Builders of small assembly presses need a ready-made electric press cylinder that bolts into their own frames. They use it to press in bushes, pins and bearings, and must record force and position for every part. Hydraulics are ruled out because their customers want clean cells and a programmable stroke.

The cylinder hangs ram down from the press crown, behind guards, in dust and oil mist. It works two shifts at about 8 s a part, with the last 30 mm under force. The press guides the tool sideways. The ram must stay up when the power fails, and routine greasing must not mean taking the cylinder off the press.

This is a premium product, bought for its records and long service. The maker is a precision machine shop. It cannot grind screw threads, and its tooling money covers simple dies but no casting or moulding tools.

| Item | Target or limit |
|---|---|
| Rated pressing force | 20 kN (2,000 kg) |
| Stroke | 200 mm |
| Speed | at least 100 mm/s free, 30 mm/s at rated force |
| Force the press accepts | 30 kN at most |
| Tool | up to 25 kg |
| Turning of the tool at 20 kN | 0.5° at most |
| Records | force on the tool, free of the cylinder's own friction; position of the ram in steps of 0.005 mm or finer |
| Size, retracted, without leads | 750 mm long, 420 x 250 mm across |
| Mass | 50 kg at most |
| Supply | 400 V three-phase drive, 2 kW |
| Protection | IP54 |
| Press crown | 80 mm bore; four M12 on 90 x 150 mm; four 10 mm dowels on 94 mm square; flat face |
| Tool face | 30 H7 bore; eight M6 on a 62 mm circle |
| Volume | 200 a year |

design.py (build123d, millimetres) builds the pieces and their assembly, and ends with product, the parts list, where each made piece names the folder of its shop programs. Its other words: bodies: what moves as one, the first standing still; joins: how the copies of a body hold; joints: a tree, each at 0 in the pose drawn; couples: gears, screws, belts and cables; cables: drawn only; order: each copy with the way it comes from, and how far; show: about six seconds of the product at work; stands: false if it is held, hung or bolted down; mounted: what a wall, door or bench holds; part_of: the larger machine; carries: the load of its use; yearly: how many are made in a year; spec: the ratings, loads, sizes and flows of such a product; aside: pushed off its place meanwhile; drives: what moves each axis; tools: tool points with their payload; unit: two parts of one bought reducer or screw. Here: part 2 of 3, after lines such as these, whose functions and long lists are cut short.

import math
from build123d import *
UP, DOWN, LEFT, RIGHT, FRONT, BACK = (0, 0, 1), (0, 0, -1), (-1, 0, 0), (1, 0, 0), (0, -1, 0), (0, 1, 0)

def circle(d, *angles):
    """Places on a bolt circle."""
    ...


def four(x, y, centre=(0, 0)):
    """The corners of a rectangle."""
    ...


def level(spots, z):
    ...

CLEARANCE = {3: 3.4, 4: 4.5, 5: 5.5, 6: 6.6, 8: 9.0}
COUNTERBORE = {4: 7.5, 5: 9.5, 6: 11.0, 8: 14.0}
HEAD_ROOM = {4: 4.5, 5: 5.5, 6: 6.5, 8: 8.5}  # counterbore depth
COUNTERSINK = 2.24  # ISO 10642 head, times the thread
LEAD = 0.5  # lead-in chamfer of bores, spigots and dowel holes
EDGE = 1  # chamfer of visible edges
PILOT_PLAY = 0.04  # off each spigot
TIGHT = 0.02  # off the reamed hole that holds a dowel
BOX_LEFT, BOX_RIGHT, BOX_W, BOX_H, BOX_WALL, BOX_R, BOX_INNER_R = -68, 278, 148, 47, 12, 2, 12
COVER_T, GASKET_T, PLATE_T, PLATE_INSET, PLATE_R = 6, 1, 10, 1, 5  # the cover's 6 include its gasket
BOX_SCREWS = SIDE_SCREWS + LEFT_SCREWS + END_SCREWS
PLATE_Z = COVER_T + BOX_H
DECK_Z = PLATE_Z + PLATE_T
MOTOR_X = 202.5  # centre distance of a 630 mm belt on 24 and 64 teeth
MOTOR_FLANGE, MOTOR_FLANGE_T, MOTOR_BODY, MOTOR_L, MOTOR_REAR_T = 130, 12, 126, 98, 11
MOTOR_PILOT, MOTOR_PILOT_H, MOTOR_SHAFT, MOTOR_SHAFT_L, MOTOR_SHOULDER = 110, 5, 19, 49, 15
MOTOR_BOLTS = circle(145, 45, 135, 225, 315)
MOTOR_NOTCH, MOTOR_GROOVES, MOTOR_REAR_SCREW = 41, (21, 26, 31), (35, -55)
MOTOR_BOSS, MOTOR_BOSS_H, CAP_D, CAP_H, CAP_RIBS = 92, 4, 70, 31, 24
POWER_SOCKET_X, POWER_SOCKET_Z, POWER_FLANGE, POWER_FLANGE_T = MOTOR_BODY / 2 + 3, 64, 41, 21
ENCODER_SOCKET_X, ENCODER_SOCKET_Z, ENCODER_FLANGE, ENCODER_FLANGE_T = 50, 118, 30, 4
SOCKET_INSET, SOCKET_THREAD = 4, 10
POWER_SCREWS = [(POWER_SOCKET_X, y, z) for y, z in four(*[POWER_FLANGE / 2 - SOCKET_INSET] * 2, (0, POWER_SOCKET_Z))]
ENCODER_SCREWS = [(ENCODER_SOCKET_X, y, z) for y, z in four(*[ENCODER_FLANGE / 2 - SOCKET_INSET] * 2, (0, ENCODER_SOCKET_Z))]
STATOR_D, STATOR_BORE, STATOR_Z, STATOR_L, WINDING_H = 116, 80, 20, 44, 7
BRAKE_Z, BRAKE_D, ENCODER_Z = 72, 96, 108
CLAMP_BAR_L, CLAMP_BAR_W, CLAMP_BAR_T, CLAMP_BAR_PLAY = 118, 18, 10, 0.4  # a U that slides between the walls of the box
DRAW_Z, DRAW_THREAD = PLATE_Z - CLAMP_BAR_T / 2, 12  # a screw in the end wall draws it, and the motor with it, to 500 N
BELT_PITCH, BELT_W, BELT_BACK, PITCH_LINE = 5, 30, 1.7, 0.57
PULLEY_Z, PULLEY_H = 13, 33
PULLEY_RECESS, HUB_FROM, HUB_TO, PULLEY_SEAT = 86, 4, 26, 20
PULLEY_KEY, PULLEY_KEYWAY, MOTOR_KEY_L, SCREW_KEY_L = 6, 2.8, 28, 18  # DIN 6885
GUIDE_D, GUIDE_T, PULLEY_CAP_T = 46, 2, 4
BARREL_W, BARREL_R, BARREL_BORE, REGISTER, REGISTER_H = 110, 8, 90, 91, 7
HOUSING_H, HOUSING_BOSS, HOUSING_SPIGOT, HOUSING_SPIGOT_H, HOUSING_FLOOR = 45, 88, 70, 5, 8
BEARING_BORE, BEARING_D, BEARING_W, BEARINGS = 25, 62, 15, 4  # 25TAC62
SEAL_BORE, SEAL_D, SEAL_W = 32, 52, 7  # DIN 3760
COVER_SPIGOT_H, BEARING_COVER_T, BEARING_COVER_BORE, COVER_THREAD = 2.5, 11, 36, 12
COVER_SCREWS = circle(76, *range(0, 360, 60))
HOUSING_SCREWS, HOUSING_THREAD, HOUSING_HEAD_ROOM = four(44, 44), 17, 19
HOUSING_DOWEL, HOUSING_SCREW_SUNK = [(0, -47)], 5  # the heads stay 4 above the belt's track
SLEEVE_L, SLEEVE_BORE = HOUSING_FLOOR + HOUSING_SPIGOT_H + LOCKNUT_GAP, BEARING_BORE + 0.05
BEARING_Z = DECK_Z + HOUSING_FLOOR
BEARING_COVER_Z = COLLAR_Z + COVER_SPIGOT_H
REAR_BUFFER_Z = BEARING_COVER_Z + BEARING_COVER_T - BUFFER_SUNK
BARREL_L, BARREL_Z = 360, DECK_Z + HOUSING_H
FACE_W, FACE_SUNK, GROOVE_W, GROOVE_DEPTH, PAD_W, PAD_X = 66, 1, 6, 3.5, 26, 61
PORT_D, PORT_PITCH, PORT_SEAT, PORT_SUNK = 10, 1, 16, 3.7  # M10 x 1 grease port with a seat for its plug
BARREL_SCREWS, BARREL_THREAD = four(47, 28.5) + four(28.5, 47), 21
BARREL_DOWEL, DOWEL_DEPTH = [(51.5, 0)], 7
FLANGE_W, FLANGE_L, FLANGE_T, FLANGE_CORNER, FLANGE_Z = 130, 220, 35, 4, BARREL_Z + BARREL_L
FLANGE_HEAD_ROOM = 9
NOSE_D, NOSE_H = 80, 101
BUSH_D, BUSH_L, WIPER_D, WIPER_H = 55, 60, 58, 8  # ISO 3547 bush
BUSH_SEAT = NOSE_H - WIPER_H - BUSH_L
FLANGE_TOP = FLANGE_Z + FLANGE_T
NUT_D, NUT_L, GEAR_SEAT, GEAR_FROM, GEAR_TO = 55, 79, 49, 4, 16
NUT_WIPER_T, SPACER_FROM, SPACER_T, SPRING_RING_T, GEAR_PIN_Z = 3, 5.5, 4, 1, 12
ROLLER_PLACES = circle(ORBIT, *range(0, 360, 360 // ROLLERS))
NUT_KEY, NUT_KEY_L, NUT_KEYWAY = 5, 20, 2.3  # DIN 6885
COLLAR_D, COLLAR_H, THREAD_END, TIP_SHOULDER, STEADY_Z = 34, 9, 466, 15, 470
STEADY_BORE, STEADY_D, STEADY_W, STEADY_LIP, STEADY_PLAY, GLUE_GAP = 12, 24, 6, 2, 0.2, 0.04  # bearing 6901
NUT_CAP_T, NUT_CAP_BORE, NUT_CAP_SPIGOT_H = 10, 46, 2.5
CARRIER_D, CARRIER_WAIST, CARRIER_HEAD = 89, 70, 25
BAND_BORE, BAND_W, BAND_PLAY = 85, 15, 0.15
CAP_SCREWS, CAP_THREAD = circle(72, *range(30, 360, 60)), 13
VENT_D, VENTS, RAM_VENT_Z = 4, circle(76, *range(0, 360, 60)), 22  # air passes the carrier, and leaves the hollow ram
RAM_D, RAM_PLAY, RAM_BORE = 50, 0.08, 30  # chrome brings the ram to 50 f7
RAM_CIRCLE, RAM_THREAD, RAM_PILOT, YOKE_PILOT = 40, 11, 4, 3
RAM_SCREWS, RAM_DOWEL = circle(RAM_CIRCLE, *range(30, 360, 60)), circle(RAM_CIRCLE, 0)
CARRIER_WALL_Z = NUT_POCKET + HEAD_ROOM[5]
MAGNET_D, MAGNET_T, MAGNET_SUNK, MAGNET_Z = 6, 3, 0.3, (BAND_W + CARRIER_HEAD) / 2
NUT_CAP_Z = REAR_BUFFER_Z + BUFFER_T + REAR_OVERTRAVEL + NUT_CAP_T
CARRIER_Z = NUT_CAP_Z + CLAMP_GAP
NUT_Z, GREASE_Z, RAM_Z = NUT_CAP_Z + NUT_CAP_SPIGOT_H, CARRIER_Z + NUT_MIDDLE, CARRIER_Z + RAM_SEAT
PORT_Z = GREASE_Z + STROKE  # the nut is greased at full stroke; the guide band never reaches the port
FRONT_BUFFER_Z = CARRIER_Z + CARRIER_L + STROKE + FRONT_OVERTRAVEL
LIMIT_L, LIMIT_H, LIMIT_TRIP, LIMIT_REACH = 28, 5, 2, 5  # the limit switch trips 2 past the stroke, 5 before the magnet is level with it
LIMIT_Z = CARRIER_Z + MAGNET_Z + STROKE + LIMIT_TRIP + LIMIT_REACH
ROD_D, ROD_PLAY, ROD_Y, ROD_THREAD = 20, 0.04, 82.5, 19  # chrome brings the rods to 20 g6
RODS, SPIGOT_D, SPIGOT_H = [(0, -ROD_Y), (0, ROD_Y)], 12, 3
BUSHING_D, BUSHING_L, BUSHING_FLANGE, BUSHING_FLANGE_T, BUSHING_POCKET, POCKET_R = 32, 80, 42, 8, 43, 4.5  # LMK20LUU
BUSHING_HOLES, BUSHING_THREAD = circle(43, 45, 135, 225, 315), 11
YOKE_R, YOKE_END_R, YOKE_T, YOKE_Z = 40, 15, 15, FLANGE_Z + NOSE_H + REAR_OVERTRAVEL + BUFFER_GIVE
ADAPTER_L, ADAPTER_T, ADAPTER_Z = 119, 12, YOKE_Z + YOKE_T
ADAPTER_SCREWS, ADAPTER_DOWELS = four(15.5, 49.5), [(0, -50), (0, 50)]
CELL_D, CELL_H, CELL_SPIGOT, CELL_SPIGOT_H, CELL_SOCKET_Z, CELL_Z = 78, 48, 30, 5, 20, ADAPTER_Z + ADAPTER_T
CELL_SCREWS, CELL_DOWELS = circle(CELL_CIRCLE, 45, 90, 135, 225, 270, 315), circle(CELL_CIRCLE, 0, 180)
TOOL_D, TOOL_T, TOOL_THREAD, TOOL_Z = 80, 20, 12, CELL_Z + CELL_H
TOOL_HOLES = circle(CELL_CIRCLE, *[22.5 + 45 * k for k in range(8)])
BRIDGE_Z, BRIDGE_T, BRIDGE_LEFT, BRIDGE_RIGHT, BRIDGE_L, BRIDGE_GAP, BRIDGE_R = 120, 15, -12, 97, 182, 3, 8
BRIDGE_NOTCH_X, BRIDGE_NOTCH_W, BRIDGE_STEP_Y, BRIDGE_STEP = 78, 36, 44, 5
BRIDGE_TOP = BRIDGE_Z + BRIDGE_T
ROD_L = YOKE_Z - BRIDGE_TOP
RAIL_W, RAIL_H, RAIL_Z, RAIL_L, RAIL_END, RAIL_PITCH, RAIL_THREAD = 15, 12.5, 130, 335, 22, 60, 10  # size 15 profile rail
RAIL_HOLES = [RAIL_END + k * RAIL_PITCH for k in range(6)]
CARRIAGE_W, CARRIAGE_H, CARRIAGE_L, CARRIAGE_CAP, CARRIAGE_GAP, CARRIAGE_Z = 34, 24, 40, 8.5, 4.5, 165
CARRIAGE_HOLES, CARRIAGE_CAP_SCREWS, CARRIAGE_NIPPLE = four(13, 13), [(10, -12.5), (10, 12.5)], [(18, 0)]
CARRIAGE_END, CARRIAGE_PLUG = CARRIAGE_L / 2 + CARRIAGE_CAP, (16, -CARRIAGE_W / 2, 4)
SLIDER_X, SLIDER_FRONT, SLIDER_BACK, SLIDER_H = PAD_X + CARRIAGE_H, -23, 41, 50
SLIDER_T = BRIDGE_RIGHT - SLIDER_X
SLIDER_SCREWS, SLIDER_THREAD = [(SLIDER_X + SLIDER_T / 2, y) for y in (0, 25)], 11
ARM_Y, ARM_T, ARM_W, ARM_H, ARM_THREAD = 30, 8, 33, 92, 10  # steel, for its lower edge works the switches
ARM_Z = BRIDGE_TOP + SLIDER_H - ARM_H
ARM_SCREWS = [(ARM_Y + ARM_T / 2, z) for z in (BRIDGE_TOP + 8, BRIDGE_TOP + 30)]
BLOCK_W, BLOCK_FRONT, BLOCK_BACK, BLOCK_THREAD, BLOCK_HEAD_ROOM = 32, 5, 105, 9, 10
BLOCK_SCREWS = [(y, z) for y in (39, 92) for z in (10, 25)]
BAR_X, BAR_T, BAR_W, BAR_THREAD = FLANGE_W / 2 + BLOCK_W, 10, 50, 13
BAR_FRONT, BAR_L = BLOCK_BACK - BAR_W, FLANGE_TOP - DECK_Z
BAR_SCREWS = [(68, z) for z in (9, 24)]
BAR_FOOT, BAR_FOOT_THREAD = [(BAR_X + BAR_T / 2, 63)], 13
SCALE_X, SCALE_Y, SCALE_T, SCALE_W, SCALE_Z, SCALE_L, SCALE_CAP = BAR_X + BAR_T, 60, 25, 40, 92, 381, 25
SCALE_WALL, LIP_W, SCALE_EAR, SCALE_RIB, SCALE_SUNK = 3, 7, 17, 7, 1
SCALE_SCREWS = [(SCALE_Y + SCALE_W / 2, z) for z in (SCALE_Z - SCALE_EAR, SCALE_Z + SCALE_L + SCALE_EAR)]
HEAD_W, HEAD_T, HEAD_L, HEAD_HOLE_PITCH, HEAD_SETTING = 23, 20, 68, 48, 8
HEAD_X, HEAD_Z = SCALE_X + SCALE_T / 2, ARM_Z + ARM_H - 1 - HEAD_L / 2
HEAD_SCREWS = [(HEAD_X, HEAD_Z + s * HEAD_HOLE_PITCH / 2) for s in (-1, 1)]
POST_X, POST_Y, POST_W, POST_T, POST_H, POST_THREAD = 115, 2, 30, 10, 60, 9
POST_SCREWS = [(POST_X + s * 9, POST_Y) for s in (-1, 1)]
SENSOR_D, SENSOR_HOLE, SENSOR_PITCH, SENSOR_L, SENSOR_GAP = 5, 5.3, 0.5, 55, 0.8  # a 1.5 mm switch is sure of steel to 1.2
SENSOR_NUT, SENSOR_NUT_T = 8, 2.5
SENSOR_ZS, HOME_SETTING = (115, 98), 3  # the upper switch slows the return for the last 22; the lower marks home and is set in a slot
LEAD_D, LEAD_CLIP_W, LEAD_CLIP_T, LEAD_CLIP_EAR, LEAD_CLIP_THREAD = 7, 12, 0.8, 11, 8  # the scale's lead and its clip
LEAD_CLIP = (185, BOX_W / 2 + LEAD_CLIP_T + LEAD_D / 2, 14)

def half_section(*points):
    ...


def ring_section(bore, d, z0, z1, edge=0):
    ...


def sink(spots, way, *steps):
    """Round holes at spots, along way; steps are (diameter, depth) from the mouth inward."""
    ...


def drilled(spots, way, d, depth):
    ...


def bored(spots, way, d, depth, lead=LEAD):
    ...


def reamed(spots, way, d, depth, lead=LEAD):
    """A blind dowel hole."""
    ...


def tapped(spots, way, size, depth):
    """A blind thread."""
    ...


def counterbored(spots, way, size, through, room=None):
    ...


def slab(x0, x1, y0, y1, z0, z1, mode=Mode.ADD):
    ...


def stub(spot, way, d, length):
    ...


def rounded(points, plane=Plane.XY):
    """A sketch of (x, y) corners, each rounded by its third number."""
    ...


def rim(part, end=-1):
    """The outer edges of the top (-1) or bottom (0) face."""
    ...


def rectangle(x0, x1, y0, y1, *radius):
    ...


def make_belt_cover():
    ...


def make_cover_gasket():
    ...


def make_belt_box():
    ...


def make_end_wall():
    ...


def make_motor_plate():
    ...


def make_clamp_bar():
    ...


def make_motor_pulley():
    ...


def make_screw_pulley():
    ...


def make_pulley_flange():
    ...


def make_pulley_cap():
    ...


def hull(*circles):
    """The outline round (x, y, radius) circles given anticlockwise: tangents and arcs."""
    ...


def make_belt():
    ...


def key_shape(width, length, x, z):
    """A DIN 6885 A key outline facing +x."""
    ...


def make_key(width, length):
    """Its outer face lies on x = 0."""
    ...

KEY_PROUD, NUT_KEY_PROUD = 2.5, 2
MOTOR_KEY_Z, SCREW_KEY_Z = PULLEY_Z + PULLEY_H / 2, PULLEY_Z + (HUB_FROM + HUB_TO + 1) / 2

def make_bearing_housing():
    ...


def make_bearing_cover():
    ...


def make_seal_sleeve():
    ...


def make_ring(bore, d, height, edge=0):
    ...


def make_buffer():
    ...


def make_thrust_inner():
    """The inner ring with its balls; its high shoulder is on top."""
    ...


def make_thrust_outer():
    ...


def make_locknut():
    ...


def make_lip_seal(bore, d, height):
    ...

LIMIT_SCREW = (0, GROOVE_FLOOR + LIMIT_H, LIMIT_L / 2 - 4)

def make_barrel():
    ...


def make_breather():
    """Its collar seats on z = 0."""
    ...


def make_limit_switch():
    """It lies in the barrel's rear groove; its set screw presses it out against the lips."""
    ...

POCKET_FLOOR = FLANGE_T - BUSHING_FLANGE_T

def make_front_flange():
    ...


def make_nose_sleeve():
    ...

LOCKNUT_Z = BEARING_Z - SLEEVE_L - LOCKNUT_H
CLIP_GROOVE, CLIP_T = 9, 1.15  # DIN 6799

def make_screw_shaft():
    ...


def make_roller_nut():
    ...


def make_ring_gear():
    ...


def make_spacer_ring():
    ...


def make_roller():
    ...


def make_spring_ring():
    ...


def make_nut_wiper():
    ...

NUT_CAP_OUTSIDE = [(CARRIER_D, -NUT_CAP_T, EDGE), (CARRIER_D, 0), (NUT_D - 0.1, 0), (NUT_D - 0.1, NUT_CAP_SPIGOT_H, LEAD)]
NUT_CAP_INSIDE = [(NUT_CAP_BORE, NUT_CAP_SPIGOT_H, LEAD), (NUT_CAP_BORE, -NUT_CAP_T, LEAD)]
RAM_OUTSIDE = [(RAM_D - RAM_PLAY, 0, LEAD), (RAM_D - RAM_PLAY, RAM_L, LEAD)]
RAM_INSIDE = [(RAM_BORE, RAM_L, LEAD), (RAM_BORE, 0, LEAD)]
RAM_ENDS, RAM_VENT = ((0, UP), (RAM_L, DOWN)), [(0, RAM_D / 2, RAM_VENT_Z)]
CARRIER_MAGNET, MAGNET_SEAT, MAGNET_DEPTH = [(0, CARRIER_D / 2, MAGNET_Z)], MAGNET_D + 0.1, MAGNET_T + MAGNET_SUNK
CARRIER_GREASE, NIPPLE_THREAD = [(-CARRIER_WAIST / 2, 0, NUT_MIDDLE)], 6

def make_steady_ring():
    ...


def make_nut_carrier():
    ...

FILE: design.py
def make_nut_cap():
    with BuildPart() as cap:
        revolve(half_section(*NUT_CAP_OUTSIDE, *NUT_CAP_INSIDE), Axis.Z)
        counterbored(level(CAP_SCREWS, -NUT_CAP_T), UP, 5, NUT_CAP_T)
        drilled(level(VENTS, 0), DOWN, VENT_D, NUT_CAP_T)
    return cap.part


def make_grease_nipple():
    with BuildPart() as nipple:  # DIN 3405 A, M6: a funnel for a needle nozzle, which passes the barrel's port
        with BuildSketch():
            RegularPolygon(3.5, 6, major_radius=False)
        extrude(amount=3)
        revolve(half_section((0, -NIPPLE_THREAD), (6, -NIPPLE_THREAD, LEAD), (6, 0), (0, 0)), Axis.Z)
        sink([(0, 0, 3)], DOWN, (6, 0), (2, 1.5), (2, 3 + NIPPLE_THREAD))
    return nipple.part


def make_ram():
    with BuildPart() as ram:
        revolve(half_section(*RAM_OUTSIDE, *RAM_INSIDE), Axis.Z)
        for z, way in RAM_ENDS:
            tapped(level(RAM_SCREWS, z), way, 5, RAM_THREAD)
            reamed(level(RAM_DOWEL, z), way, 4 - TIGHT, DOWEL_DEPTH)
        drilled(RAM_VENT, FRONT, VENT_D, RAM_D / 2)
    return ram.part


# ---- Guide rods, yoke and head
LOZENGE = [(0, -ROD_Y, YOKE_END_R), (0, 0, YOKE_R), (0, ROD_Y, YOKE_END_R), (0, 0, YOKE_R)]
ROD_OUTSIDE = [(SPIGOT_D - PILOT_PLAY, -SPIGOT_H, LEAD), (SPIGOT_D - PILOT_PLAY, 0), (ROD_D - ROD_PLAY, 0, EDGE),
               (ROD_D - ROD_PLAY, ROD_L, EDGE), (SPIGOT_D - PILOT_PLAY, ROD_L), (SPIGOT_D - PILOT_PLAY, ROD_L + SPIGOT_H, LEAD)]
SPIGOT_ROOM = SPIGOT_H + 0.5
TOOL_OUTSIDE = [(TOOL_D, 0, LEAD), (TOOL_D, TOOL_T, EDGE)]
TOOL_INSIDE = [(CELL_SPIGOT, TOOL_T, LEAD), (CELL_SPIGOT, 0, LEAD)]


def make_guide_rod():
    with BuildPart() as rod:
        revolve(half_section((0, -SPIGOT_H), *ROD_OUTSIDE, (0, ROD_L + SPIGOT_H)), Axis.Z)
        tapped([(0, 0, -SPIGOT_H)], UP, 8, ROD_THREAD)
        tapped([(0, 0, ROD_L + SPIGOT_H)], DOWN, 8, ROD_THREAD)
    return rod.part


def make_bushing():
    """Its flange lies on z = 0."""
    with BuildPart() as bushing:
        with BuildSketch():
            RectangleRounded(BUSHING_FLANGE, BUSHING_FLANGE, 5)
        extrude(amount=BUSHING_FLANGE_T)
        revolve(half_section((0, 0), (BUSHING_D - 0.02, 0), (BUSHING_D - 0.02, BUSHING_FLANGE_T - BUSHING_L, LEAD), (0, BUSHING_FLANGE_T - BUSHING_L)), Axis.Z)
        sink([(0, 0, BUSHING_FLANGE_T)], DOWN, (30, 0), (30, 4), (ROD_D, 4), (ROD_D, BUSHING_L))
        sink(level(BUSHING_HOLES, BUSHING_FLANGE_T), DOWN, (9, 0), (9, 5), (CLEARANCE[5], 5), (CLEARANCE[5], BUSHING_FLANGE_T))
    return bushing.part


def make_yoke():
    with BuildPart() as yoke:
        extrude(hull(*LOZENGE), YOKE_T, dir=UP)
        chamfer(rim(yoke), LEAD)
        bored([(0, 0, 0)], UP, RAM_D, YOKE_PILOT)
        bored(level(RODS, 0), UP, SPIGOT_D, SPIGOT_ROOM)
        counterbored(level(RODS, YOKE_T), DOWN, 8, YOKE_T)
        counterbored(level(RAM_SCREWS, YOKE_T), DOWN, 5, YOKE_T)
        drilled(level(ADAPTER_SCREWS, YOKE_T), DOWN, 8, YOKE_T)  # M8
        bored(level(RAM_DOWEL, YOKE_PILOT), UP, 4, YOKE_T - YOKE_PILOT)
        reamed(level(ADAPTER_DOWELS, YOKE_T), DOWN, 6 - TIGHT, DOWEL_DEPTH)
    return yoke.part


def adapter_outline():
    """The yoke's outline, cut short."""
    with BuildSketch() as shape:
        add(hull(*LOZENGE))
        Rectangle(2 * YOKE_R + 2, ADAPTER_L, mode=Mode.INTERSECT)
    return shape.sketch


def make_cell_adapter():
    with BuildPart() as adapter:
        extrude(adapter_outline(), ADAPTER_T, dir=UP)
        chamfer(rim(adapter), LEAD)
        bored([(0, 0, ADAPTER_T)], DOWN, CELL_SPIGOT, ADAPTER_T)
        counterbored(level(ADAPTER_SCREWS, ADAPTER_T), DOWN, 8, ADAPTER_T)
        counterbored(level(CELL_SCREWS, 0), UP, 6, ADAPTER_T)
        bored(level(ADAPTER_DOWELS, ADAPTER_T), DOWN, 6, ADAPTER_T)
        bored(level(CELL_DOWELS[:1], ADAPTER_T), DOWN, 4 - TIGHT, ADAPTER_T)
    return adapter.part


def make_tool_flange():
    with BuildPart() as flange:
        revolve(half_section(*TOOL_OUTSIDE, *TOOL_INSIDE), Axis.Z)
        counterbored(level(CELL_SCREWS, TOOL_T), DOWN, 6, TOOL_T, TOOL_HEAD_ROOM)
        tapped(level(TOOL_HOLES, TOOL_T), DOWN, 6, TOOL_THREAD)
        bored(level(CELL_DOWELS, TOOL_T), DOWN, 4 - TIGHT, TOOL_T)
    return flange.part


# ---- Load cell, bought: support ring, diaphragm and load boss in one body, gauged underneath
CELL_RING, CELL_CAVITY, DIAPHRAGM_Z, DIAPHRAGM_T, CELL_BOSS, CELL_TOP_T, CELL_THREAD, TOOL_HEAD_ROOM = 75, 44, 23, 6, 24, 13, 12, 9
CELL_SOCKET_X = CELL_D / 2 + 2
GAUGE_L, GAUGE_W = 3, 4
# Two gauges lie at the boss, where the underside stretches most, and two at the ring, where it shortens most.
GAUGES = [side * r for side in (-1, 1) for r in ((CELL_BOSS + GAUGE_L) / 2, (CELL_CAVITY - GAUGE_L - 1) / 2)]
CELL_STUD_D, CELL_STUD_Z, CELL_STUDS = 5, 39, (RIGHT, BACK, LEFT, FRONT)  # screw heads that keep the sleeve on without touching it
CELL_SOCKET_SCREWS = [(CELL_SOCKET_X, y, z) for y, z in four(7.5, 7.5, (0, CELL_SOCKET_Z))]


def make_cell_body():
    spigot, deck, top = CELL_SPIGOT - PILOT_PLAY, DIAPHRAGM_Z + DIAPHRAGM_T, CELL_H - CELL_TOP_T
    with BuildPart() as body:
        revolve(half_section((CELL_CAVITY, 0), (CELL_RING, 0), (CELL_RING, deck + 3), (CELL_CAVITY, deck + 3), (CELL_CAVITY, deck), (CELL_BOSS, deck), (CELL_BOSS, top),
                             (CELL_RING - 1, top), (CELL_RING - 1, CELL_H), (spigot, CELL_H), (spigot, CELL_H + CELL_SPIGOT_H, LEAD), (0, CELL_H + CELL_SPIGOT_H),
                             (0, DIAPHRAGM_Z), (CELL_CAVITY, DIAPHRAGM_Z)), Axis.Z)
        drilled(level(CELL_SCREWS, 0), UP, 6, CELL_THREAD + 1)
        drilled(level(CELL_SCREWS, CELL_H), DOWN, 6, CELL_TOP_T)
        drilled(level(CELL_DOWELS[:1], 0), UP, 4, DOWEL_DEPTH)
        drilled(level(CELL_DOWELS, CELL_H), DOWN, 4, DOWEL_DEPTH)
        drilled([(CELL_RING / 2, 0, CELL_SOCKET_Z)], LEFT, 5, CELL_RING / 2)
        drilled(CELL_SOCKET_SCREWS, LEFT, 3, SOCKET_THREAD + 1)
        for way in CELL_STUDS:
            head = Vector(way) * CELL_D / 2 + Vector(0, 0, CELL_STUD_Z)
            stub(head, -Vector(way), CELL_STUD_D, 3)
            with BuildSketch(Plane(origin=head, z_dir=way)):
                RegularPolygon(1, 6, major_radius=False)
            extrude(amount=-1.5, mode=Mode.SUBTRACT)
    return body.part


def make_cell_lid():
    with BuildPart() as lid:
        revolve(half_section((0, -3), (CELL_SPIGOT - PILOT_PLAY, -3, LEAD), (CELL_SPIGOT - PILOT_PLAY, 0), (CELL_CAVITY, 0), (CELL_CAVITY, 3), (8, 3), (8, 10), (0, 10)), Axis.Z)
    return lid.part


def make_cell_sleeve():
    with BuildPart() as sleeve:
        revolve(ring_section(CELL_RING, CELL_D, 0, CELL_H - 0.5), Axis.Z)
        drilled([(CELL_D / 2, 0, CELL_SOCKET_Z)], LEFT, 5, 3)
        drilled(CELL_SOCKET_SCREWS, LEFT, CLEARANCE[3], 6)
        for way in CELL_STUDS:
            drilled([(0, 0, CELL_STUD_Z)], way, CELL_STUD_D + 0.5, CELL_D)
    return sleeve.part


def make_cell_socket():
    mouth = CELL_SOCKET_X + 11
    with BuildPart() as socket:
        with BuildSketch(Plane.YZ.offset(CELL_SOCKET_X)):
            with Locations((0, CELL_SOCKET_Z)):
                RectangleRounded(21, 21, 3)
        extrude(amount=-4)
        stub((CELL_SOCKET_X, 0, CELL_SOCKET_Z), RIGHT, 13, 4)
        stub((mouth, 0, CELL_SOCKET_Z), LEFT, 12, 7)
        Cylinder(CELL_D / 2, 2 * CELL_H, mode=Mode.SUBTRACT)
        chamfer(socket.faces().sort_by(Axis.X)[-1].edges(), LEAD)
        drilled(CELL_SOCKET_SCREWS, LEFT, CLEARANCE[3], 4)
        drilled([(mouth, 0, CELL_SOCKET_Z)], LEFT, 9, 7)
        slab(mouth - 7, mouth, -0.6, 0.6, CELL_SOCKET_Z + 3.5, CELL_SOCKET_Z + 5)
        for y, z in circle(5, 45, 135, 225, 315):
            stub((mouth - 7, y, CELL_SOCKET_Z + z), RIGHT, 1, 5)
    return socket.part


def make_cell_gauge():
    with BuildPart() as gauge:
        slab(-GAUGE_L / 2, GAUGE_L / 2, -GAUGE_W / 2, GAUGE_W / 2, -0.4, 0)
    return gauge.part


def make_cell_board():
    with BuildPart() as board:
        stub((0, 0, 0), UP, CELL_CAVITY - 2, 1.6)
        with PolarLocations(12, 4, 45):  # trim resistors
            Box(3, 6, 2.6, align=(Align.CENTER, Align.CENTER, Align.MIN))
    return board.part


# ---- Bridge, rail and scale
BRIDGE_OPENING = BARREL_W / 2 + BRIDGE_GAP
BRIDGE_OUTLINE = [(BRIDGE_LEFT, -BRIDGE_L / 2, BRIDGE_R), (BRIDGE_RIGHT, -BRIDGE_L / 2), (BRIDGE_RIGHT, BRIDGE_STEP_Y), (BRIDGE_RIGHT - BRIDGE_STEP, BRIDGE_STEP_Y + BRIDGE_STEP, BRIDGE_R),
                  (BRIDGE_RIGHT - BRIDGE_STEP, BRIDGE_L / 2), (BRIDGE_LEFT, BRIDGE_L / 2, BRIDGE_R), (BRIDGE_LEFT, BRIDGE_OPENING, BRIDGE_R), (BRIDGE_OPENING, BRIDGE_OPENING, BRIDGE_R),
                  (BRIDGE_OPENING, BRIDGE_NOTCH_W / 2), (BRIDGE_NOTCH_X, BRIDGE_NOTCH_W / 2, BRIDGE_R), (BRIDGE_NOTCH_X, -BRIDGE_NOTCH_W / 2, BRIDGE_R), (BRIDGE_OPENING, -BRIDGE_NOTCH_W / 2),
                  (BRIDGE_OPENING, -BRIDGE_OPENING, BRIDGE_R), (BRIDGE_LEFT, -BRIDGE_OPENING, BRIDGE_R)]
SLIDER_HOLES = [(y, z + CARRIAGE_Z - BRIDGE_TOP) for y, z in CARRIAGE_HOLES]


def make_bridge():
    with BuildPart() as bridge:
        extrude(rounded(BRIDGE_OUTLINE), BRIDGE_T)
        bored(level(RODS, BRIDGE_T), DOWN, SPIGOT_D, SPIGOT_ROOM)
        drilled(level(RODS, BRIDGE_T), DOWN, CLEARANCE[8], BRIDGE_T)
        drilled(level(SLIDER_SCREWS, BRIDGE_T), DOWN, CLEARANCE[5], BRIDGE_T)
    return bridge.part


def make_carriage_plate():
    with BuildPart() as plate:
        slab(SLIDER_X, BRIDGE_RIGHT, SLIDER_FRONT, SLIDER_BACK, 0, SLIDER_H)
        counterbored([(BRIDGE_RIGHT, y, z) for y, z in SLIDER_HOLES], LEFT, 4, SLIDER_T)
        counterbored([(SLIDER_X, y, z - BRIDGE_TOP) for y, z in ARM_SCREWS], RIGHT, 4, SLIDER_T)
        tapped(level(SLIDER_SCREWS, 0), UP, 5, SLIDER_THREAD)
    return plate.part


def head_slot(x, z, width):
    """The read head is set in these, square under the scale's lips."""
    with BuildSketch(Plane.XZ.offset(-ARM_Y)) as slot:
        with Locations((x, z - ARM_Z)):
            SlotCenterToCenter(HEAD_SETTING, width)
    return slot.sketch


def make_head_arm():
    with BuildPart() as arm:
        slab(BRIDGE_RIGHT, BRIDGE_RIGHT + ARM_W, ARM_Y, ARM_Y + ARM_T, 0, ARM_H)
        for x, z in HEAD_SCREWS:
            extrude(head_slot(x, z, COUNTERBORE[4]), HEAD_ROOM[4], dir=BACK, mode=Mode.SUBTRACT)
            extrude(head_slot(x, z, CLEARANCE[4]), ARM_T, dir=BACK, mode=Mode.SUBTRACT)
        tapped([(BRIDGE_RIGHT, y, z - ARM_Z) for y, z in ARM_SCREWS], RIGHT, 4, ARM_THREAD)
    return arm.part


def make_support_block():
    with BuildPart() as block:
        slab(FLANGE_W / 2, BAR_X, BLOCK_FRONT, BLOCK_BACK, 0, FLANGE_T)
        counterbored([(BAR_X, y, z) for y, z in BLOCK_SCREWS], LEFT, 5, BLOCK_W, BLOCK_HEAD_ROOM)
        tapped([(BAR_X, y, z) for y, z in BAR_SCREWS], LEFT, 5, BAR_THREAD)
    return block.part


def make_backing_bar():
    with BuildPart() as bar:
        slab(BAR_X, SCALE_X, BAR_FRONT, BLOCK_BACK, 0, BAR_L)
        counterbored([(SCALE_X, y, z + FLANGE_Z - DECK_Z) for y, z in BAR_SCREWS], LEFT, 5, BAR_T)
        drilled([(SCALE_X, y, z - DECK_Z) for y, z in SCALE_SCREWS], LEFT, 5, BAR_T)  # M5
        tapped(level(BAR_FOOT, 0), UP, 5, BAR_FOOT_THREAD)
    return bar.part


def home_slot():
    with BuildSketch(Plane.XZ.offset(POST_T / 2 - POST_Y)) as slot:
        with Locations((POST_X, SENSOR_ZS[1] - DECK_Z)):
            SlotCenterToCenter(HOME_SETTING, SENSOR_HOLE, rotation=90)
    return slot.sketch


def make_sensor_post():
    with BuildPart() as post:
        slab(POST_X - POST_W / 2, POST_X + POST_W / 2, POST_Y - POST_T / 2, POST_Y + POST_T / 2, 0, POST_H)
        drilled([(POST_X, POST_Y - POST_T / 2, SENSOR_ZS[0] - DECK_Z)], BACK, SENSOR_HOLE, POST_T)
        extrude(home_slot(), POST_T, dir=BACK, mode=Mode.SUBTRACT)
        tapped(level(POST_SCREWS, 0), UP, 4, POST_THREAD)
    return post.part


def rail_section(play=0):
    w, h = RAIL_W / 2 + play, RAIL_H + play
    side = [(0, w), (3.5, w), (5.5, w - 2), (7.5, w - 2), (9.5, w), (h - 1, w), (h, w - 1)]
    return rounded([(x, -y) for x, y in side] + side[::-1])


def make_rail():
    with BuildPart() as rail:
        extrude(rail_section(), RAIL_L, dir=UP)
        counterbored([(RAIL_H, 0, z) for z in RAIL_HOLES], LEFT, 4, RAIL_H, 5.3)
    return rail.part


def make_carriage():
    with BuildPart() as carriage:
        slab(CARRIAGE_GAP, CARRIAGE_H, -CARRIAGE_W / 2, CARRIAGE_W / 2, -CARRIAGE_L / 2, CARRIAGE_L / 2)
        extrude(rail_section(0.03), CARRIAGE_L, dir=UP, both=True, mode=Mode.SUBTRACT)
        drilled([(CARRIAGE_H, y, z) for y, z in CARRIAGE_HOLES], LEFT, 4, 6)
        drilled(level(CARRIAGE_CAP_SCREWS, CARRIAGE_L / 2), DOWN, 3, CARRIAGE_L)
        stub(CARRIAGE_PLUG, FRONT, 6, 2)  # plug of the side grease port
        drilled([Vector(CARRIAGE_PLUG) + Vector(FRONT) * 2], BACK, 2, 1.5)
    return carriage.part


def make_carriage_cap():
    with BuildPart() as cap:
        slab(CARRIAGE_GAP, CARRIAGE_H - 0.5, -CARRIAGE_W / 2 + 0.3, CARRIAGE_W / 2 - 0.3, CARRIAGE_L / 2, CARRIAGE_END)
        chamfer(cap.edges().filter_by(Axis.Z), EDGE)
        extrude(rail_section(0.1), CARRIAGE_L, dir=UP, mode=Mode.SUBTRACT)
        sink(level(CARRIAGE_CAP_SCREWS, CARRIAGE_END), DOWN, (6, 0), (6, 3.5), (3.2, 3.5), (3.2, CARRIAGE_CAP))
        drilled(level(CARRIAGE_NIPPLE, CARRIAGE_END), DOWN, 4, CARRIAGE_CAP)
    return cap.part


def make_carriage_nipple():
    with BuildPart() as nipple:
        revolve(half_section((0, -6), (4, -6), (4, 0), (6, 0), (6, 2), (4, 2.5), (4, 3.5), (5.5, 4.5), (3.5, 6), (0, 6)), Axis.Z)
    return nipple.part


# The scale's parts stand with x = 0 on the middle of the lips and y = 0 on the face that holds them.
def scale_outline():
    """The outer side is sunk between two ribs."""
    half, sunk = SCALE_T / 2, SCALE_T / 2 - SCALE_SUNK
    return rounded([(-half, 0, EDGE), (half, 0, EDGE), (half, SCALE_RIB), (sunk, SCALE_RIB + 2 * SCALE_SUNK), (sunk, SCALE_W - SCALE_RIB - 2 * SCALE_SUNK), (half, SCALE_W - SCALE_RIB),
                    (half, SCALE_W, EDGE), (-half, SCALE_W, EDGE)])


def make_scale_housing():
    with BuildPart() as housing:
        with BuildSketch():
            add(scale_outline())
            add(rounded(rectangle(SCALE_WALL - SCALE_T / 2, SCALE_T / 2 - SCALE_WALL, SCALE_WALL, SCALE_W - 2 * SCALE_WALL)), mode=Mode.SUBTRACT)
            Rectangle(LIP_W, 2 * SCALE_WALL, mode=Mode.SUBTRACT)
        extrude(amount=SCALE_L)
    return housing.part


def make_scale_lip():
    with BuildPart() as lip:
        extrude(rounded([(0.4, 0.2), (LIP_W / 2, 0.8), (LIP_W / 2, SCALE_WALL), (0.4, 1.2)]), SCALE_L / 2, both=True)
    return lip.part


def make_scale_glass():
    with BuildPart() as glass:
        slab(-1, 1, 18, SCALE_W - 2 * SCALE_WALL, 5, SCALE_L - 5)
    return glass.part


def make_scale_cap(lower=False):
    half, wall = SCALE_T / 2, SCALE_WALL
    with BuildPart() as cap:
        extrude(scale_outline(), wall)
        extrude(rounded([(0, wall), (SCALE_W, wall), (SCALE_W, SCALE_CAP, EDGE), (9, SCALE_CAP, 3), (6, 8)], Plane.YZ.offset(-half)), wall, dir=RIGHT)
        extrude(rounded([(-half, wall), (half, wall), (half - 2, SCALE_CAP, EDGE), (-half, SCALE_CAP)], Plane.XZ.offset(-SCALE_W)), wall, dir=FRONT)
        for x, y in ((half - 4, 4), (7 - half, 4), (half - 4, SCALE_W - 7)):
            stub((x, y, wall), UP, 5, 1.5)
            for a, b in ((1.5, 0.4), (0.4, 1.5)):  # cross recess
                slab(x - a, x + a, y - b, y + b, wall + 0.5, wall + 1.5, Mode.SUBTRACT)
        drilled([(-half, SCALE_W / 2, SCALE_EAR)], RIGHT, CLEARANCE[5], wall)
        drilled([(1, SCALE_W, SCALE_EAR)], FRONT, 7, wall)
        if lower:
            mirror(about=Plane.XY, mode=Mode.REPLACE)
    return cap.part


HEAD_FRONT, HEAD_CABLE_Z = ARM_Y + ARM_T - SCALE_Y, -26


def make_read_head():
    with BuildPart() as head:
        slab(-HEAD_W / 2, HEAD_W / 2, HEAD_FRONT, HEAD_FRONT + HEAD_T, -HEAD_L / 2, HEAD_L / 2)
        chamfer(head.edges().filter_by(Axis.Y), EDGE)
        slab(-0.3, 0.3, HEAD_FRONT + HEAD_T, 8, -15, 15)  # blade between the lips
        slab(-6, 6, 8, 28, -20, 20)  # scanning carriage astride the glass
        slab(-1.2, 1.2, 17, 28, -20, 20, Mode.SUBTRACT)
        drilled([(0, HEAD_FRONT, z - HEAD_Z) for _, z in HEAD_SCREWS], BACK, 4, 10)
    return head.part


def make_sensor():
    """Its sensing face lies on z = 0."""
    with BuildPart() as sensor:
        revolve(half_section((0, 0), (SENSOR_D, 0, 0.3), (SENSOR_D, SENSOR_L - 15), (SENSOR_D - 0.6, SENSOR_L - 15), (SENSOR_D - 0.6, SENSOR_L, 0.3), (0, SENSOR_L)), Axis.Z)
    return sensor.part


def make_lead_clip():
    """A P-clip: its ear lies on y = 0, round the screw; its eye is along x."""
    eye = (-LEAD_CLIP_W / 2, LEAD_CLIP_T + LEAD_D / 2, -LEAD_CLIP_EAR)
    with BuildPart() as clip:
        stub(eye, RIGHT, LEAD_D + 2 * LEAD_CLIP_T, LEAD_CLIP_W)
        slab(-LEAD_CLIP_W / 2, LEAD_CLIP_W / 2, 0, 2 * LEAD_CLIP_T, -LEAD_CLIP_EAR, LEAD_CLIP_W / 2)
        drilled([eye], RIGHT, LEAD_D, LEAD_CLIP_W)
        drilled([(0, 0, 0)], BACK, CLEARANCE[4], 2 * LEAD_CLIP_T)
    return clip.part


def make_plug(d, length):
    """A round keyed plug; its lead enters at z = 0."""
    with BuildPart() as plug:
        revolve(half_section((0, 0), (0.65 * d, 0), (0.8 * d, 0.35 * length), (0.8 * d, 0.65 * length), (d, 0.65 * length),
                             (d, length, LEAD), (0.7 * d, length), (0.7 * d, 0.8 * length), (0, 0.8 * length)), Axis.Z)
        slab(0.25 * d, 0.4 * d, -0.6, 0.6, 0.8 * length, length)
    return plug.part


def make_switch_plug():
    with BuildPart() as plug:
        add(make_plug(SENSOR_PLUG_D - 1, SENSOR_PLUG_L))
        with BuildSketch(Plane.XY.offset(3)):  # moulded grip
            RectangleRounded(SENSOR_PLUG_D, SENSOR_PLUG_D, 2)
        extrude(amount=SENSOR_PLUG_L / 2)
    return plug.part


# ---- Servo motor, bought; z = 0 on its mounting face
REAR_Z, CAP_Z = MOTOR_L - MOTOR_REAR_T, MOTOR_L + MOTOR_BOSS_H
FRONT_BEARING, REAR_BEARING = (30, 62, 16), (17, 40, 12)  # 6206, 6203
FRONT_BEARING_Z, REAR_BEARING_Z = -2, REAR_Z
REAR_SCREWS = circle(2 * math.hypot(*MOTOR_REAR_SCREW), *[math.degrees(math.atan2(*MOTOR_REAR_SCREW[::-1])) + 90 * k for k in range(4)])


def motor_outline():
    w, n = MOTOR_BODY / 2, MOTOR_NOTCH
    points = []
    for turn in range(4):
        for x, y, radius in ((w, n, 3), (n, n, 9), (n, w, 3)):
            for _ in range(turn):
                x, y = -y, x
            points.append((x, y, radius))
    return points


def make_motor_case():
    face = MOTOR_BODY / 2
    with BuildPart() as case:
        with BuildSketch():
            RectangleRounded(MOTOR_FLANGE, MOTOR_FLANGE, 14)
        extrude(amount=MOTOR_FLANGE_T)
        stub((0, 0, 0), DOWN, MOTOR_PILOT, MOTOR_PILOT_H)
        extrude(rounded(motor_outline()), REAR_Z, dir=UP)
        with BuildSketch(Plane.XY.offset(MOTOR_FLANGE_T + 2)):
            with PolarLocations(face, 4):
                with Locations(*[(0, s * y) for y in MOTOR_GROOVES for s in (-1, 1)]):
                    Rectangle(4, 2.5)
        extrude(amount=REAR_Z - MOTOR_FLANGE_T - 3, mode=Mode.SUBTRACT)
        slab(face - 3, POWER_SOCKET_X, -22, 22, POWER_SOCKET_Z - 22, REAR_Z)  # pad of the power socket
        sink([(0, 0, REAR_Z)], DOWN, (STATOR_D, 0), (STATOR_D, REAR_Z - MOTOR_FLANGE_T), (FRONT_BEARING[1], REAR_Z - MOTOR_FLANGE_T),
             (FRONT_BEARING[1], REAR_Z - FRONT_BEARING_Z), (31, REAR_Z - FRONT_BEARING_Z), (31, REAR_Z + MOTOR_PILOT_H))
        drilled([(POWER_SOCKET_X, 0, POWER_SOCKET_Z + 6)], LEFT, 20, 12)
        drilled(POWER_SCREWS, LEFT, 3, SOCKET_THREAD)
        drilled(level(MOTOR_BOLTS, 0), UP, CLEARANCE[8], MOTOR_FLANGE_T)
        drilled(level(REAR_SCREWS, REAR_Z), DOWN, 5, 12)
    return case.part


def make_motor_rear_cover():
    with BuildPart() as cover:
        extrude(rounded(motor_outline(), Plane.XY.offset(REAR_Z)), MOTOR_REAR_T, dir=UP)
        chamfer(rim(cover), EDGE)
        stub((0, 0, MOTOR_L), UP, MOTOR_BOSS, MOTOR_BOSS_H)
        fillet(rim(cover), 2)
        sink([(0, 0, REAR_Z)], UP, (REAR_BEARING[1], 0), (REAR_BEARING[1], REAR_BEARING[2]), (26, REAR_BEARING[2]), (26, CAP_Z - REAR_Z))
        counterbored(level(REAR_SCREWS, MOTOR_L), DOWN, 5, MOTOR_REAR_T, 4)
    return cover.part


def make_encoder_cap():
    with BuildPart() as cap:
        stub((0, 0, CAP_Z), UP, CAP_D, CAP_H)
        with BuildSketch(Plane.XY.offset(CAP_Z + 5)):
            with PolarLocations(CAP_D / 2, CAP_RIBS):
                Circle(1.8)
        extrude(amount=CAP_H, mode=Mode.SUBTRACT)
        revolve(half_section((0, CAP_Z), (82, CAP_Z), (82, CAP_Z + 4, EDGE), (0, CAP_Z + 4)), Axis.Z)
        extrude(rounded(rectangle(15, ENCODER_SOCKET_X, -18, 18, 2), Plane.XY.offset(CAP_Z)), CAP_H)
        for x, y in circle(77, 60, 180, 300):
            stub((x, y, CAP_Z + 4), UP, 4.5, 2)
        drilled([(0, 0, CAP_Z)], UP, CAP_D - 9, CAP_H - 3)
        drilled([(ENCODER_SOCKET_X, 0, ENCODER_SOCKET_Z)], LEFT, 14, 25)
        drilled(ENCODER_SCREWS, LEFT, 3, SOCKET_THREAD)
    return cap.part

def make_motor_socket(flange, thick, d, length, pins):
    """A keyed round socket on a square flange, along +z."""
    with BuildPart() as socket:
        with BuildSketch():
            RectangleRounded(flange, flange, 3)
        extrude(amount=thick)
        drilled(level(four(flange / 2 - SOCKET_INSET, flange / 2 - SOCKET_INSET), 0), UP, CLEARANCE[3], thick)
        revolve(half_section((0, thick), (d - 2, thick), (d - 2, thick + 3), (d, thick + 3), (d, thick + length, EDGE), (0, thick + length)), Axis.Z)
        drilled([(0, 0, thick + length)], DOWN, d - 5, 12)
        slab(d / 2 - 4, d / 2 - 2, -1, 1, thick + length - 12, thick + length)
        for x, y in circle(d / 2.4, *[360 * k / pins + 180 / pins for k in range(pins)]):
            stub((x, y, thick + length - 12), UP, d / 13, 8)
    return socket.part


def make_motor_stator():
    with BuildPart() as stator:
        revolve(ring_section(STATOR_BORE, STATOR_D, STATOR_Z, STATOR_Z + STATOR_L), Axis.Z)
        with BuildSketch(Plane.XY.offset(STATOR_Z)):
            with PolarLocations(STATOR_BORE / 2, 12, 15):
                Rectangle(6, 2.5)
        extrude(amount=STATOR_L, mode=Mode.SUBTRACT)
    return stator.part


def make_motor_winding():
    """The end turns of the twelve coils on one side of the stack."""
    with BuildPart() as winding:
        revolve(ring_section(100, 108, 0, 3), Axis.Z)
        with BuildSketch():
            with PolarLocations(47, 12):
                RectangleRounded(12, 18, 4)
        extrude(amount=WINDING_H)
    return winding.part


def make_motor_rotor():
    core, end = STATOR_BORE - 8, ENCODER_Z + 6
    with BuildPart() as rotor:
        revolve(half_section((0, -MOTOR_SHAFT_L), (MOTOR_SHAFT - 0.02, -MOTOR_SHAFT_L, LEAD), (MOTOR_SHAFT - 0.02, -MOTOR_SHOULDER), (FRONT_BEARING[0], -MOTOR_SHOULDER),
                             (FRONT_BEARING[0], FRONT_BEARING_Z + FRONT_BEARING[2]), (36, FRONT_BEARING_Z + FRONT_BEARING[2]), (36, STATOR_Z), (core, STATOR_Z), (core, STATOR_Z + STATOR_L),
                             (22, STATOR_Z + STATOR_L), (22, REAR_BEARING_Z), (REAR_BEARING[0], REAR_BEARING_Z), (REAR_BEARING[0], CAP_Z), (9, CAP_Z), (9, end), (0, end)), Axis.Z)
        with BuildSketch(Plane.XY.offset(STATOR_Z)):  # ten magnets
            Circle(STATOR_BORE / 2 - 0.7)
            with PolarLocations(STATOR_BORE / 2, 10):
                Rectangle(9, 3, mode=Mode.SUBTRACT)
        extrude(amount=STATOR_L)
        drilled(level(circle(52, *range(0, 360, 45)), STATOR_Z), UP, 15, STATOR_L)  # to lessen its inertia
        extrude(key_shape(PULLEY_KEY, MOTOR_KEY_L, MOTOR_SHAFT / 2 + KEY_PROUD, MOTOR_KEY_Z - DECK_Z), PULLEY_KEY, dir=LEFT, mode=Mode.SUBTRACT)
        tapped([(0, 0, -MOTOR_SHAFT_L)], UP, 6, 15)
    return rotor.part


def make_motor_brake():
    """Coil body, armature and counter plate round the friction disc."""
    with BuildPart() as brake:
        revolve(half_section((44, BRAKE_Z), (BRAKE_D, BRAKE_Z), (BRAKE_D, REAR_Z), (44, REAR_Z), (44, BRAKE_Z + 5.2), (82, BRAKE_Z + 5.2), (82, BRAKE_Z + 1.8), (44, BRAKE_Z + 1.8)), Axis.Z)
    return brake.part


def make_encoder_board():
    with BuildPart() as board:
        stub((0, 0, ENCODER_Z + 9), UP, 48, 1.6)
        slab(-5, 5, -5, 5, ENCODER_Z + 10.6, ENCODER_Z + 12)
        slab(12, 18, -4, 4, ENCODER_Z + 6, ENCODER_Z + 9)  # optical pick-up
        for x, y in circle(42, 60, 180, 300):
            stub((x, y, CAP_Z), UP, 5, ENCODER_Z + 9 - CAP_Z)
    return board.part


# ---- Standard parts
def make_cap_screw(size, length):
    """ISO 4762."""
    head, key = {3: (5.5, 2.5), 4: (7, 3), 5: (8.5, 4), 6: (10, 5), 8: (13, 6)}[size]
    with BuildPart() as screw:
        revolve(half_section((0, -length), (size, -length, LEAD), (size, 0), (head, 0), (head, size, size / 10), (0, size)), Axis.Z)
        with BuildSketch(Plane.XY.offset(size)):
            RegularPolygon(key / 2, 6, major_radius=False)
        extrude(amount=-0.55 * size, mode=Mode.SUBTRACT)
    return screw.part


def make_flat_screw(size, length):
    """ISO 10642."""
    head, key = COUNTERSINK * size, {4: 2.5, 6: 4}[size]
    with BuildPart() as screw:
        revolve(half_section((0, -length), (size, -length, LEAD), (size, (size - head) / 2), (head, 0), (0, 0)), Axis.Z)
        with BuildSketch():
            RegularPolygon(key / 2, 6, major_radius=False)
        extrude(amount=-0.44 * size, mode=Mode.SUBTRACT)
    return screw.part


def make_dowel(d, length, edge=None):
    edge = edge or d / 10
    with BuildPart() as dowel:
        revolve(half_section((0, 0), (d, 0, edge), (d, length, edge), (0, length)), Axis.Z)
    return dowel.part


def make_thin_nut():
    with BuildPart() as nut:
        with BuildSketch():
            RegularPolygon(SENSOR_NUT / 2, 6, major_radius=False)
        extrude(amount=SENSOR_NUT_T)
        revolve(half_section((SENSOR_D, 0), (1.16 * SENSOR_NUT, 0, LEAD), (1.16 * SENSOR_NUT, SENSOR_NUT_T, LEAD), (SENSOR_D, SENSOR_NUT_T)), Axis.Z, mode=Mode.INTERSECT)
    return nut.part


def make_set_screw(size, length):
    """ISO 4026."""
    with BuildPart() as screw:
        revolve(half_section((0, -length), (size, -length, size / 8), (size, 0), (0, 0)), Axis.Z)
        with BuildSketch():
            RegularPolygon(size / 4, 6, major_radius=False)
        extrude(amount=-0.4 * size, mode=Mode.SUBTRACT)
    return screw.part


def make_e_clip():
    with BuildPart() as clip:
        revolve(ring_section(CLIP_GROOVE, 18.5, 0, 1.1), Axis.Z)
        extrude(rounded([(0, -3.8), (5, -3.8), (10, -5.5), (10, 5.5), (5, 3.8), (0, 3.8)]), 1.1, mode=Mode.SUBTRACT)
    return clip.part


def facing(spot, way):
    """The place of a part whose z axis points along way."""
    return Location(Plane(origin=spot, z_dir=way, x_dir=RIGHT if not way[0] else BACK))


def screws(screw, spots, way):
    return [facing(spot, way) * screw for spot in spots]


# 410 mm hang free, and the head at full stroke is 320 from the clip
LEAD_RISING = [(HEAD_X + HEAD_W / 2, ARM_Y + ARM_T + HEAD_T / 2, HEAD_Z + HEAD_CABLE_Z), (150, 60, 119), (172, 76, 107)]
LEAD_COIL = [(204, 86, 86), (228, 90, 44), (190, 93, 4), (150, 89, 44), (187, 79, 77), (218, 79, 46), (195, *LEAD_CLIP[1:])]
LEAD_LYING = [(170, *LEAD_CLIP[1:]), (128, 81, 4), (105, 104, 4), (130, 128, 4), (166, 135, 4), (241, 140, 4), (332, 163, 4), (367, 167, 4), (394, 156, 6), (413, 134, 8)]
SCALE_PLUG_D, SCALE_PLUG_L, SCALE_PLUG_WAY = 16, 30, (*circle(2, -60)[0], 0)
SENSOR_TAIL = ARM_Y - SENSOR_GAP - SENSOR_L
SENSOR_PLUG_D, SENSOR_PLUG_L = 10, 28
SENSOR_PLUGS = [(x, -22, DECK_Z + SENSOR_PLUG_D / 2) for x in (64, 78)]
LIMIT_PLUG = (-22, BARREL_W / 2 + 9, DECK_Z + SENSOR_PLUG_D / 2)
COIL_CENTRE, COIL_RADII = (117, -44), (19, 15)

if __name__ == "__main__":
    m3x10, m3x30, m4x8, m4x12, m4x16, m4x20 = (make_cap_screw(*size) for size in ((3, 10), (3, 30), (4, 8), (4, 12), (4, 16), (4, 20)))
    m5x12, m5x16, m6x16, m6x20 = (make_cap_screw(*size) for size in ((5, 12), (5, 16), (6, 16), (6, 20)))
    m5x25, m5x30, m8x16, m8x20, m8x25, m8x30, m8x45 = (make_cap_screw(*size) for size in ((5, 25), (5, 30), (8, 16), (8, 20), (8, 25), (8, 30), (8, 45)))
    flat4, flat6, dowel4, dowel6 = make_flat_screw(4, 12), make_flat_screw(6, 16), make_dowel(4, 12), make_dowel(6, 14)
    thrust_inner, thrust_outer, buffer, pulley_cap = make_thrust_inner(), make_thrust_outer(), make_buffer(), make_pulley_cap()
    roller, ring_gear, spacer_ring, spring_ring, nut_wiper, gear_pin = make_roller(), make_ring_gear(), make_spacer_ring(), make_spring_ring(), make_nut_wiper(), make_dowel(2, 3.8)
    rod, bushing, bushing_seal, carriage_cap, lip = make_guide_rod(), make_bushing(), make_ring(ROD_D - 1, 30, 3, 0.3), make_carriage_cap(), make_scale_lip()
    gauge, sensor, thin_nut, sensor_plug, winding = make_cell_gauge(), make_sensor(), make_thin_nut(), make_switch_plug(), make_motor_winding()
    motor, scale_at, cell, carriage_at = Pos(MOTOR_X, 0, DECK_Z), Pos(HEAD_X, SCALE_Y, SCALE_Z), Pos(0, 0, CELL_Z), Pos(PAD_X, 0, CARRIAGE_Z)
    nut_ends = [Pos(0, 0, NUT_Z), Pos(0, 0, NUT_Z + NUT_L) * Rot(180, 0, 0)]
    # Three bearings in tandem take the pressing force; the lowest is turned over and takes the pull.
    bearings = [Pos(0, 0, BEARING_Z + BEARING_W) * Rot(180, 0, 0)] + [Pos(0, 0, BEARING_Z + k * BEARING_W) for k in range(1, BEARINGS)]
    pulley_caps = [(MOTOR_X, 0, PULLEY_Z - PULLEY_CAP_T), (0, 0, PULLEY_Z + HUB_FROM - PULLEY_CAP_T)]

    assembly = Compound(children=[
        Pos(0, 0, 0) * make_belt_cover(),  # Belt cover-1
        Pos(0, 0, COVER_T - GASKET_T) * make_cover_gasket(),  # Cover gasket-1
        Pos(0, 0, COVER_T) * make_belt_box(),  # Belt box-1
        Pos(0, 0, COVER_T) * make_end_wall(),  # End wall-1
        Pos(0, 0, PLATE_Z) * make_motor_plate(),  # Motor plate-1
        *screws(flat4, level(BOX_SCREWS, 0), DOWN),  # Cover screw
        *screws(m4x12, level(BOX_SCREWS, DECK_Z - HEAD_ROOM[4]), UP),  # Plate screw
        Pos(MOTOR_X, 0, PLATE_Z - CLAMP_BAR_T) * make_clamp_bar(),  # Clamp bar-1
        facing((BOX_RIGHT - HEAD_ROOM[4], 0, DRAW_Z), RIGHT) * m4x20,  # Draw screw-1
        *screws(m8x30, [(MOTOR_X + x, y, DECK_Z + MOTOR_FLANGE_T) for x, y in MOTOR_BOLTS], UP),  # Motor bolt

        motor * make_motor_case(),  # Motor case-1
        motor * make_motor_rear_cover(),  # Motor rear cover-1
        *[motor * Pos(x, y, MOTOR_L - 4) * m5x16 for x, y in REAR_SCREWS],  # Rear cover screw
        motor * make_encoder_cap(),  # Encoder cap-1
        motor * facing((POWER_SOCKET_X, 0, POWER_SOCKET_Z), RIGHT) * make_motor_socket(POWER_FLANGE, POWER_FLANGE_T, 31, 22, 6),  # Power socket-1
        *[motor * Pos(POWER_FLANGE_T, 0, 0) * screw for screw in screws(m3x30, POWER_SCREWS, RIGHT)],  # Power socket screw
        motor * facing((ENCODER_SOCKET_X, 0, ENCODER_SOCKET_Z), RIGHT) * make_motor_socket(ENCODER_FLANGE, ENCODER_FLANGE_T, 22, 18, 7),  # Encoder socket-1
        *[motor * Pos(ENCODER_FLANGE_T, 0, 0) * screw for screw in screws(m3x10, ENCODER_SCREWS, RIGHT)],  # Encoder socket screw
        motor * make_motor_stator(),  # Motor stator-1
        *[motor * place * winding for place in (Pos(0, 0, STATOR_Z + STATOR_L), Pos(0, 0, STATOR_Z) * Rot(180, 0, 0))],  # Motor winding
        motor * make_motor_rotor(),  # Motor rotor-1
        motor * Pos(0, 0, FRONT_BEARING_Z) * make_ring(FRONT_BEARING[0] + 0.04, *FRONT_BEARING[1:], LEAD),  # Motor front bearing-1
        motor * Pos(0, 0, REAR_BEARING_Z) * make_ring(REAR_BEARING[0] + 0.04, *REAR_BEARING[1:], LEAD),  # Motor rear bearing-1
        motor * make_motor_brake(),  # Motor brake-1
        motor * Pos(0, 0, BRAKE_Z + 2) * make_ring(22, 80, 3),  # Brake disc-1
        motor * Pos(0, 0, ENCODER_Z + 3) * make_ring(9, 35, 1.5),  # Encoder disc-1
        motor * make_encoder_board(),  # Encoder board-1

        Pos(MOTOR_X, 0, PULLEY_Z + PULLEY_H) * make_pulley_flange(),  # Pulley flange-1
        Pos(MOTOR_X + MOTOR_SHAFT / 2 + KEY_PROUD, 0, MOTOR_KEY_Z) * make_key(PULLEY_KEY, MOTOR_KEY_L),  # Motor key-1
        Pos(MOTOR_X, 0, PULLEY_Z) * make_motor_pulley(),  # Motor pulley-1
        Pos(PULLEY_SEAT / 2 + KEY_PROUD, 0, SCREW_KEY_Z) * make_key(PULLEY_KEY, SCREW_KEY_L),  # Screw key-1
        Pos(0, 0, PULLEY_Z) * make_screw_pulley(),  # Screw pulley-1
        *[Pos(spot) * pulley_cap for spot in pulley_caps],  # Pulley cap
        *screws(flat6, pulley_caps, DOWN),  # Pulley screw
        Pos(0, 0, PULLEY_Z + (PULLEY_H - BELT_W) / 2) * make_belt(),  # Belt-1

        Pos(0, 0, DECK_Z) * make_bearing_housing(),  # Bearing housing-1
        *screws(m8x20, level(HOUSING_SCREWS, PLATE_Z + HOUSING_SCREW_SUNK), DOWN),  # Housing screw
        Pos(*HOUSING_DOWEL[0], DECK_Z + DOWEL_DEPTH - 14) * dowel6,  # Housing dowel-1
        *[place * thrust_inner for place in bearings],  # Thrust bearing inner
        *[place * thrust_outer for place in bearings],  # Thrust bearing outer
        Pos(0, 0, BEARING_COVER_Z) * make_bearing_cover(),  # Bearing cover-1
        *screws(m5x16, level(COVER_SCREWS, BEARING_COVER_Z + BEARING_COVER_T - HEAD_ROOM[5]), UP),  # Bearing cover screw
        Pos(0, 0, DECK_Z - HOUSING_SPIGOT_H) * make_lip_seal(SEAL_BORE, SEAL_D, SEAL_W),  # Shaft seal-1
        Pos(0, 0, BEARING_Z - SLEEVE_L) * make_seal_sleeve(),  # Seal sleeve-1
        Pos(0, 0, LOCKNUT_Z) * make_locknut(),  # Locknut-1
        *[Pos(0, 0, z) * buffer for z in (REAR_BUFFER_Z, FRONT_BUFFER_Z)],  # Buffer

        Pos(0, 0, 0) * make_screw_shaft(),  # Screw shaft-1
        Pos(0, 0, NUT_Z) * make_roller_nut(),  # Roller nut-1
        *[Pos(x, y, NUT_Z) * roller for x, y in ROLLER_PLACES],  # Roller
        *[end * ring_gear for end in nut_ends],  # Ring gear
        *[end * facing((0, NUT_D / 2 - 0.2, GEAR_PIN_Z), FRONT) * gear_pin for end in nut_ends],  # Ring gear pin
        *[end * spacer_ring for end in nut_ends],  # Spacer ring
        *[end * spring_ring for end in nut_ends],  # Spring ring
        *[end * nut_wiper for end in nut_ends],  # Nut wiper
        Pos(0, 0, STEADY_Z) * make_ring(STEADY_BORE, 15.8, STEADY_W),  # Steady bearing inner-1
        Pos(0, 0, STEADY_Z) * make_ring(15.9, STEADY_D, STEADY_W, 0.3),  # Steady bearing outer-1
        Pos(0, 0, STEADY_Z) * make_steady_ring(),  # Steady ring-1
        Pos(0, 0, STEADY_Z + STEADY_W + 0.03) * make_e_clip(),  # Steady clip-1

        Pos(NUT_D / 2 + NUT_KEY_PROUD, 0, GREASE_Z) * make_key(NUT_KEY, NUT_KEY_L),  # Nut key-1
        Pos(0, 0, CARRIER_Z) * make_nut_carrier(),  # Nut carrier-1
        Pos(0, 0, CARRIER_Z) * make_ring(BAND_BORE, BARREL_BORE - BAND_PLAY, BAND_W, LEAD),  # Guide band-1
        Pos(0, 0, NUT_CAP_Z) * make_nut_cap(),  # Nut cap-1
        *screws(m5x16, level(CAP_SCREWS, NUT_CAP_Z - NUT_CAP_T + HEAD_ROOM[5]), DOWN),  # Nut cap screw
        facing((-CARRIER_WAIST / 2, 0, GREASE_Z), LEFT) * make_grease_nipple(),  # Grease nipple-1
        Pos(0, 0, RAM_Z) * make_ram(),  # Ram-1
        *screws(m5x16, level(RAM_SCREWS, CARRIER_Z + CARRIER_WALL_Z), DOWN),  # Ram screw
        Pos(*RAM_DOWEL[0], RAM_Z - 6) * dowel4,  # Ram pin-1
        facing((0, CARRIER_D / 2 - MAGNET_DEPTH, CARRIER_Z + MAGNET_Z), BACK) * make_dowel(MAGNET_D, MAGNET_T, 0.2),  # Magnet-1

        Pos(0, 0, BARREL_Z) * make_barrel(),  # Barrel-1
        *screws(m8x45, level(BARREL_SCREWS, DECK_Z + HOUSING_HEAD_ROOM), DOWN),  # Rear bolt
        *[Pos(*BARREL_DOWEL[0], z - 6) * dowel4 for z in (BARREL_Z, FLANGE_Z)],  # Barrel dowel
        facing((FACE_SUNK + PORT_SUNK - BARREL_W / 2, 0, PORT_Z), LEFT) * make_breather(),  # Breather plug-1
        Pos(0, 0, LIMIT_Z) * make_limit_switch(),  # Limit switch-1
        Pos(0, 0, LIMIT_Z) * facing(LIMIT_SCREW, BACK) * make_set_screw(3, LIMIT_H),  # Limit switch screw-1
        Pos(0, 0, FLANGE_Z) * make_nose_sleeve(),  # Nose sleeve-1
        Pos(0, 0, FLANGE_Z + BUSH_SEAT) * make_ring(RAM_D, BUSH_D, BUSH_L, LEAD),  # Nose bush-1
        Pos(0, 0, FLANGE_Z + NOSE_H - WIPER_H) * make_ring(RAM_D - 1, WIPER_D, WIPER_H - 1, LEAD),  # Ram wiper-1
        Pos(0, 0, FLANGE_Z) * make_front_flange(),  # Front flange-1
        *screws(m8x45, level(BARREL_SCREWS, FLANGE_TOP - FLANGE_HEAD_ROOM), UP),  # Front bolt
        *[Pos(x, y, FLANGE_Z + POCKET_FLOOR) * bushing for x, y in RODS],  # Ball bushing
        *[Pos(x, y, FLANGE_TOP - 4) * bushing_seal for x, y in RODS],  # Bushing seal
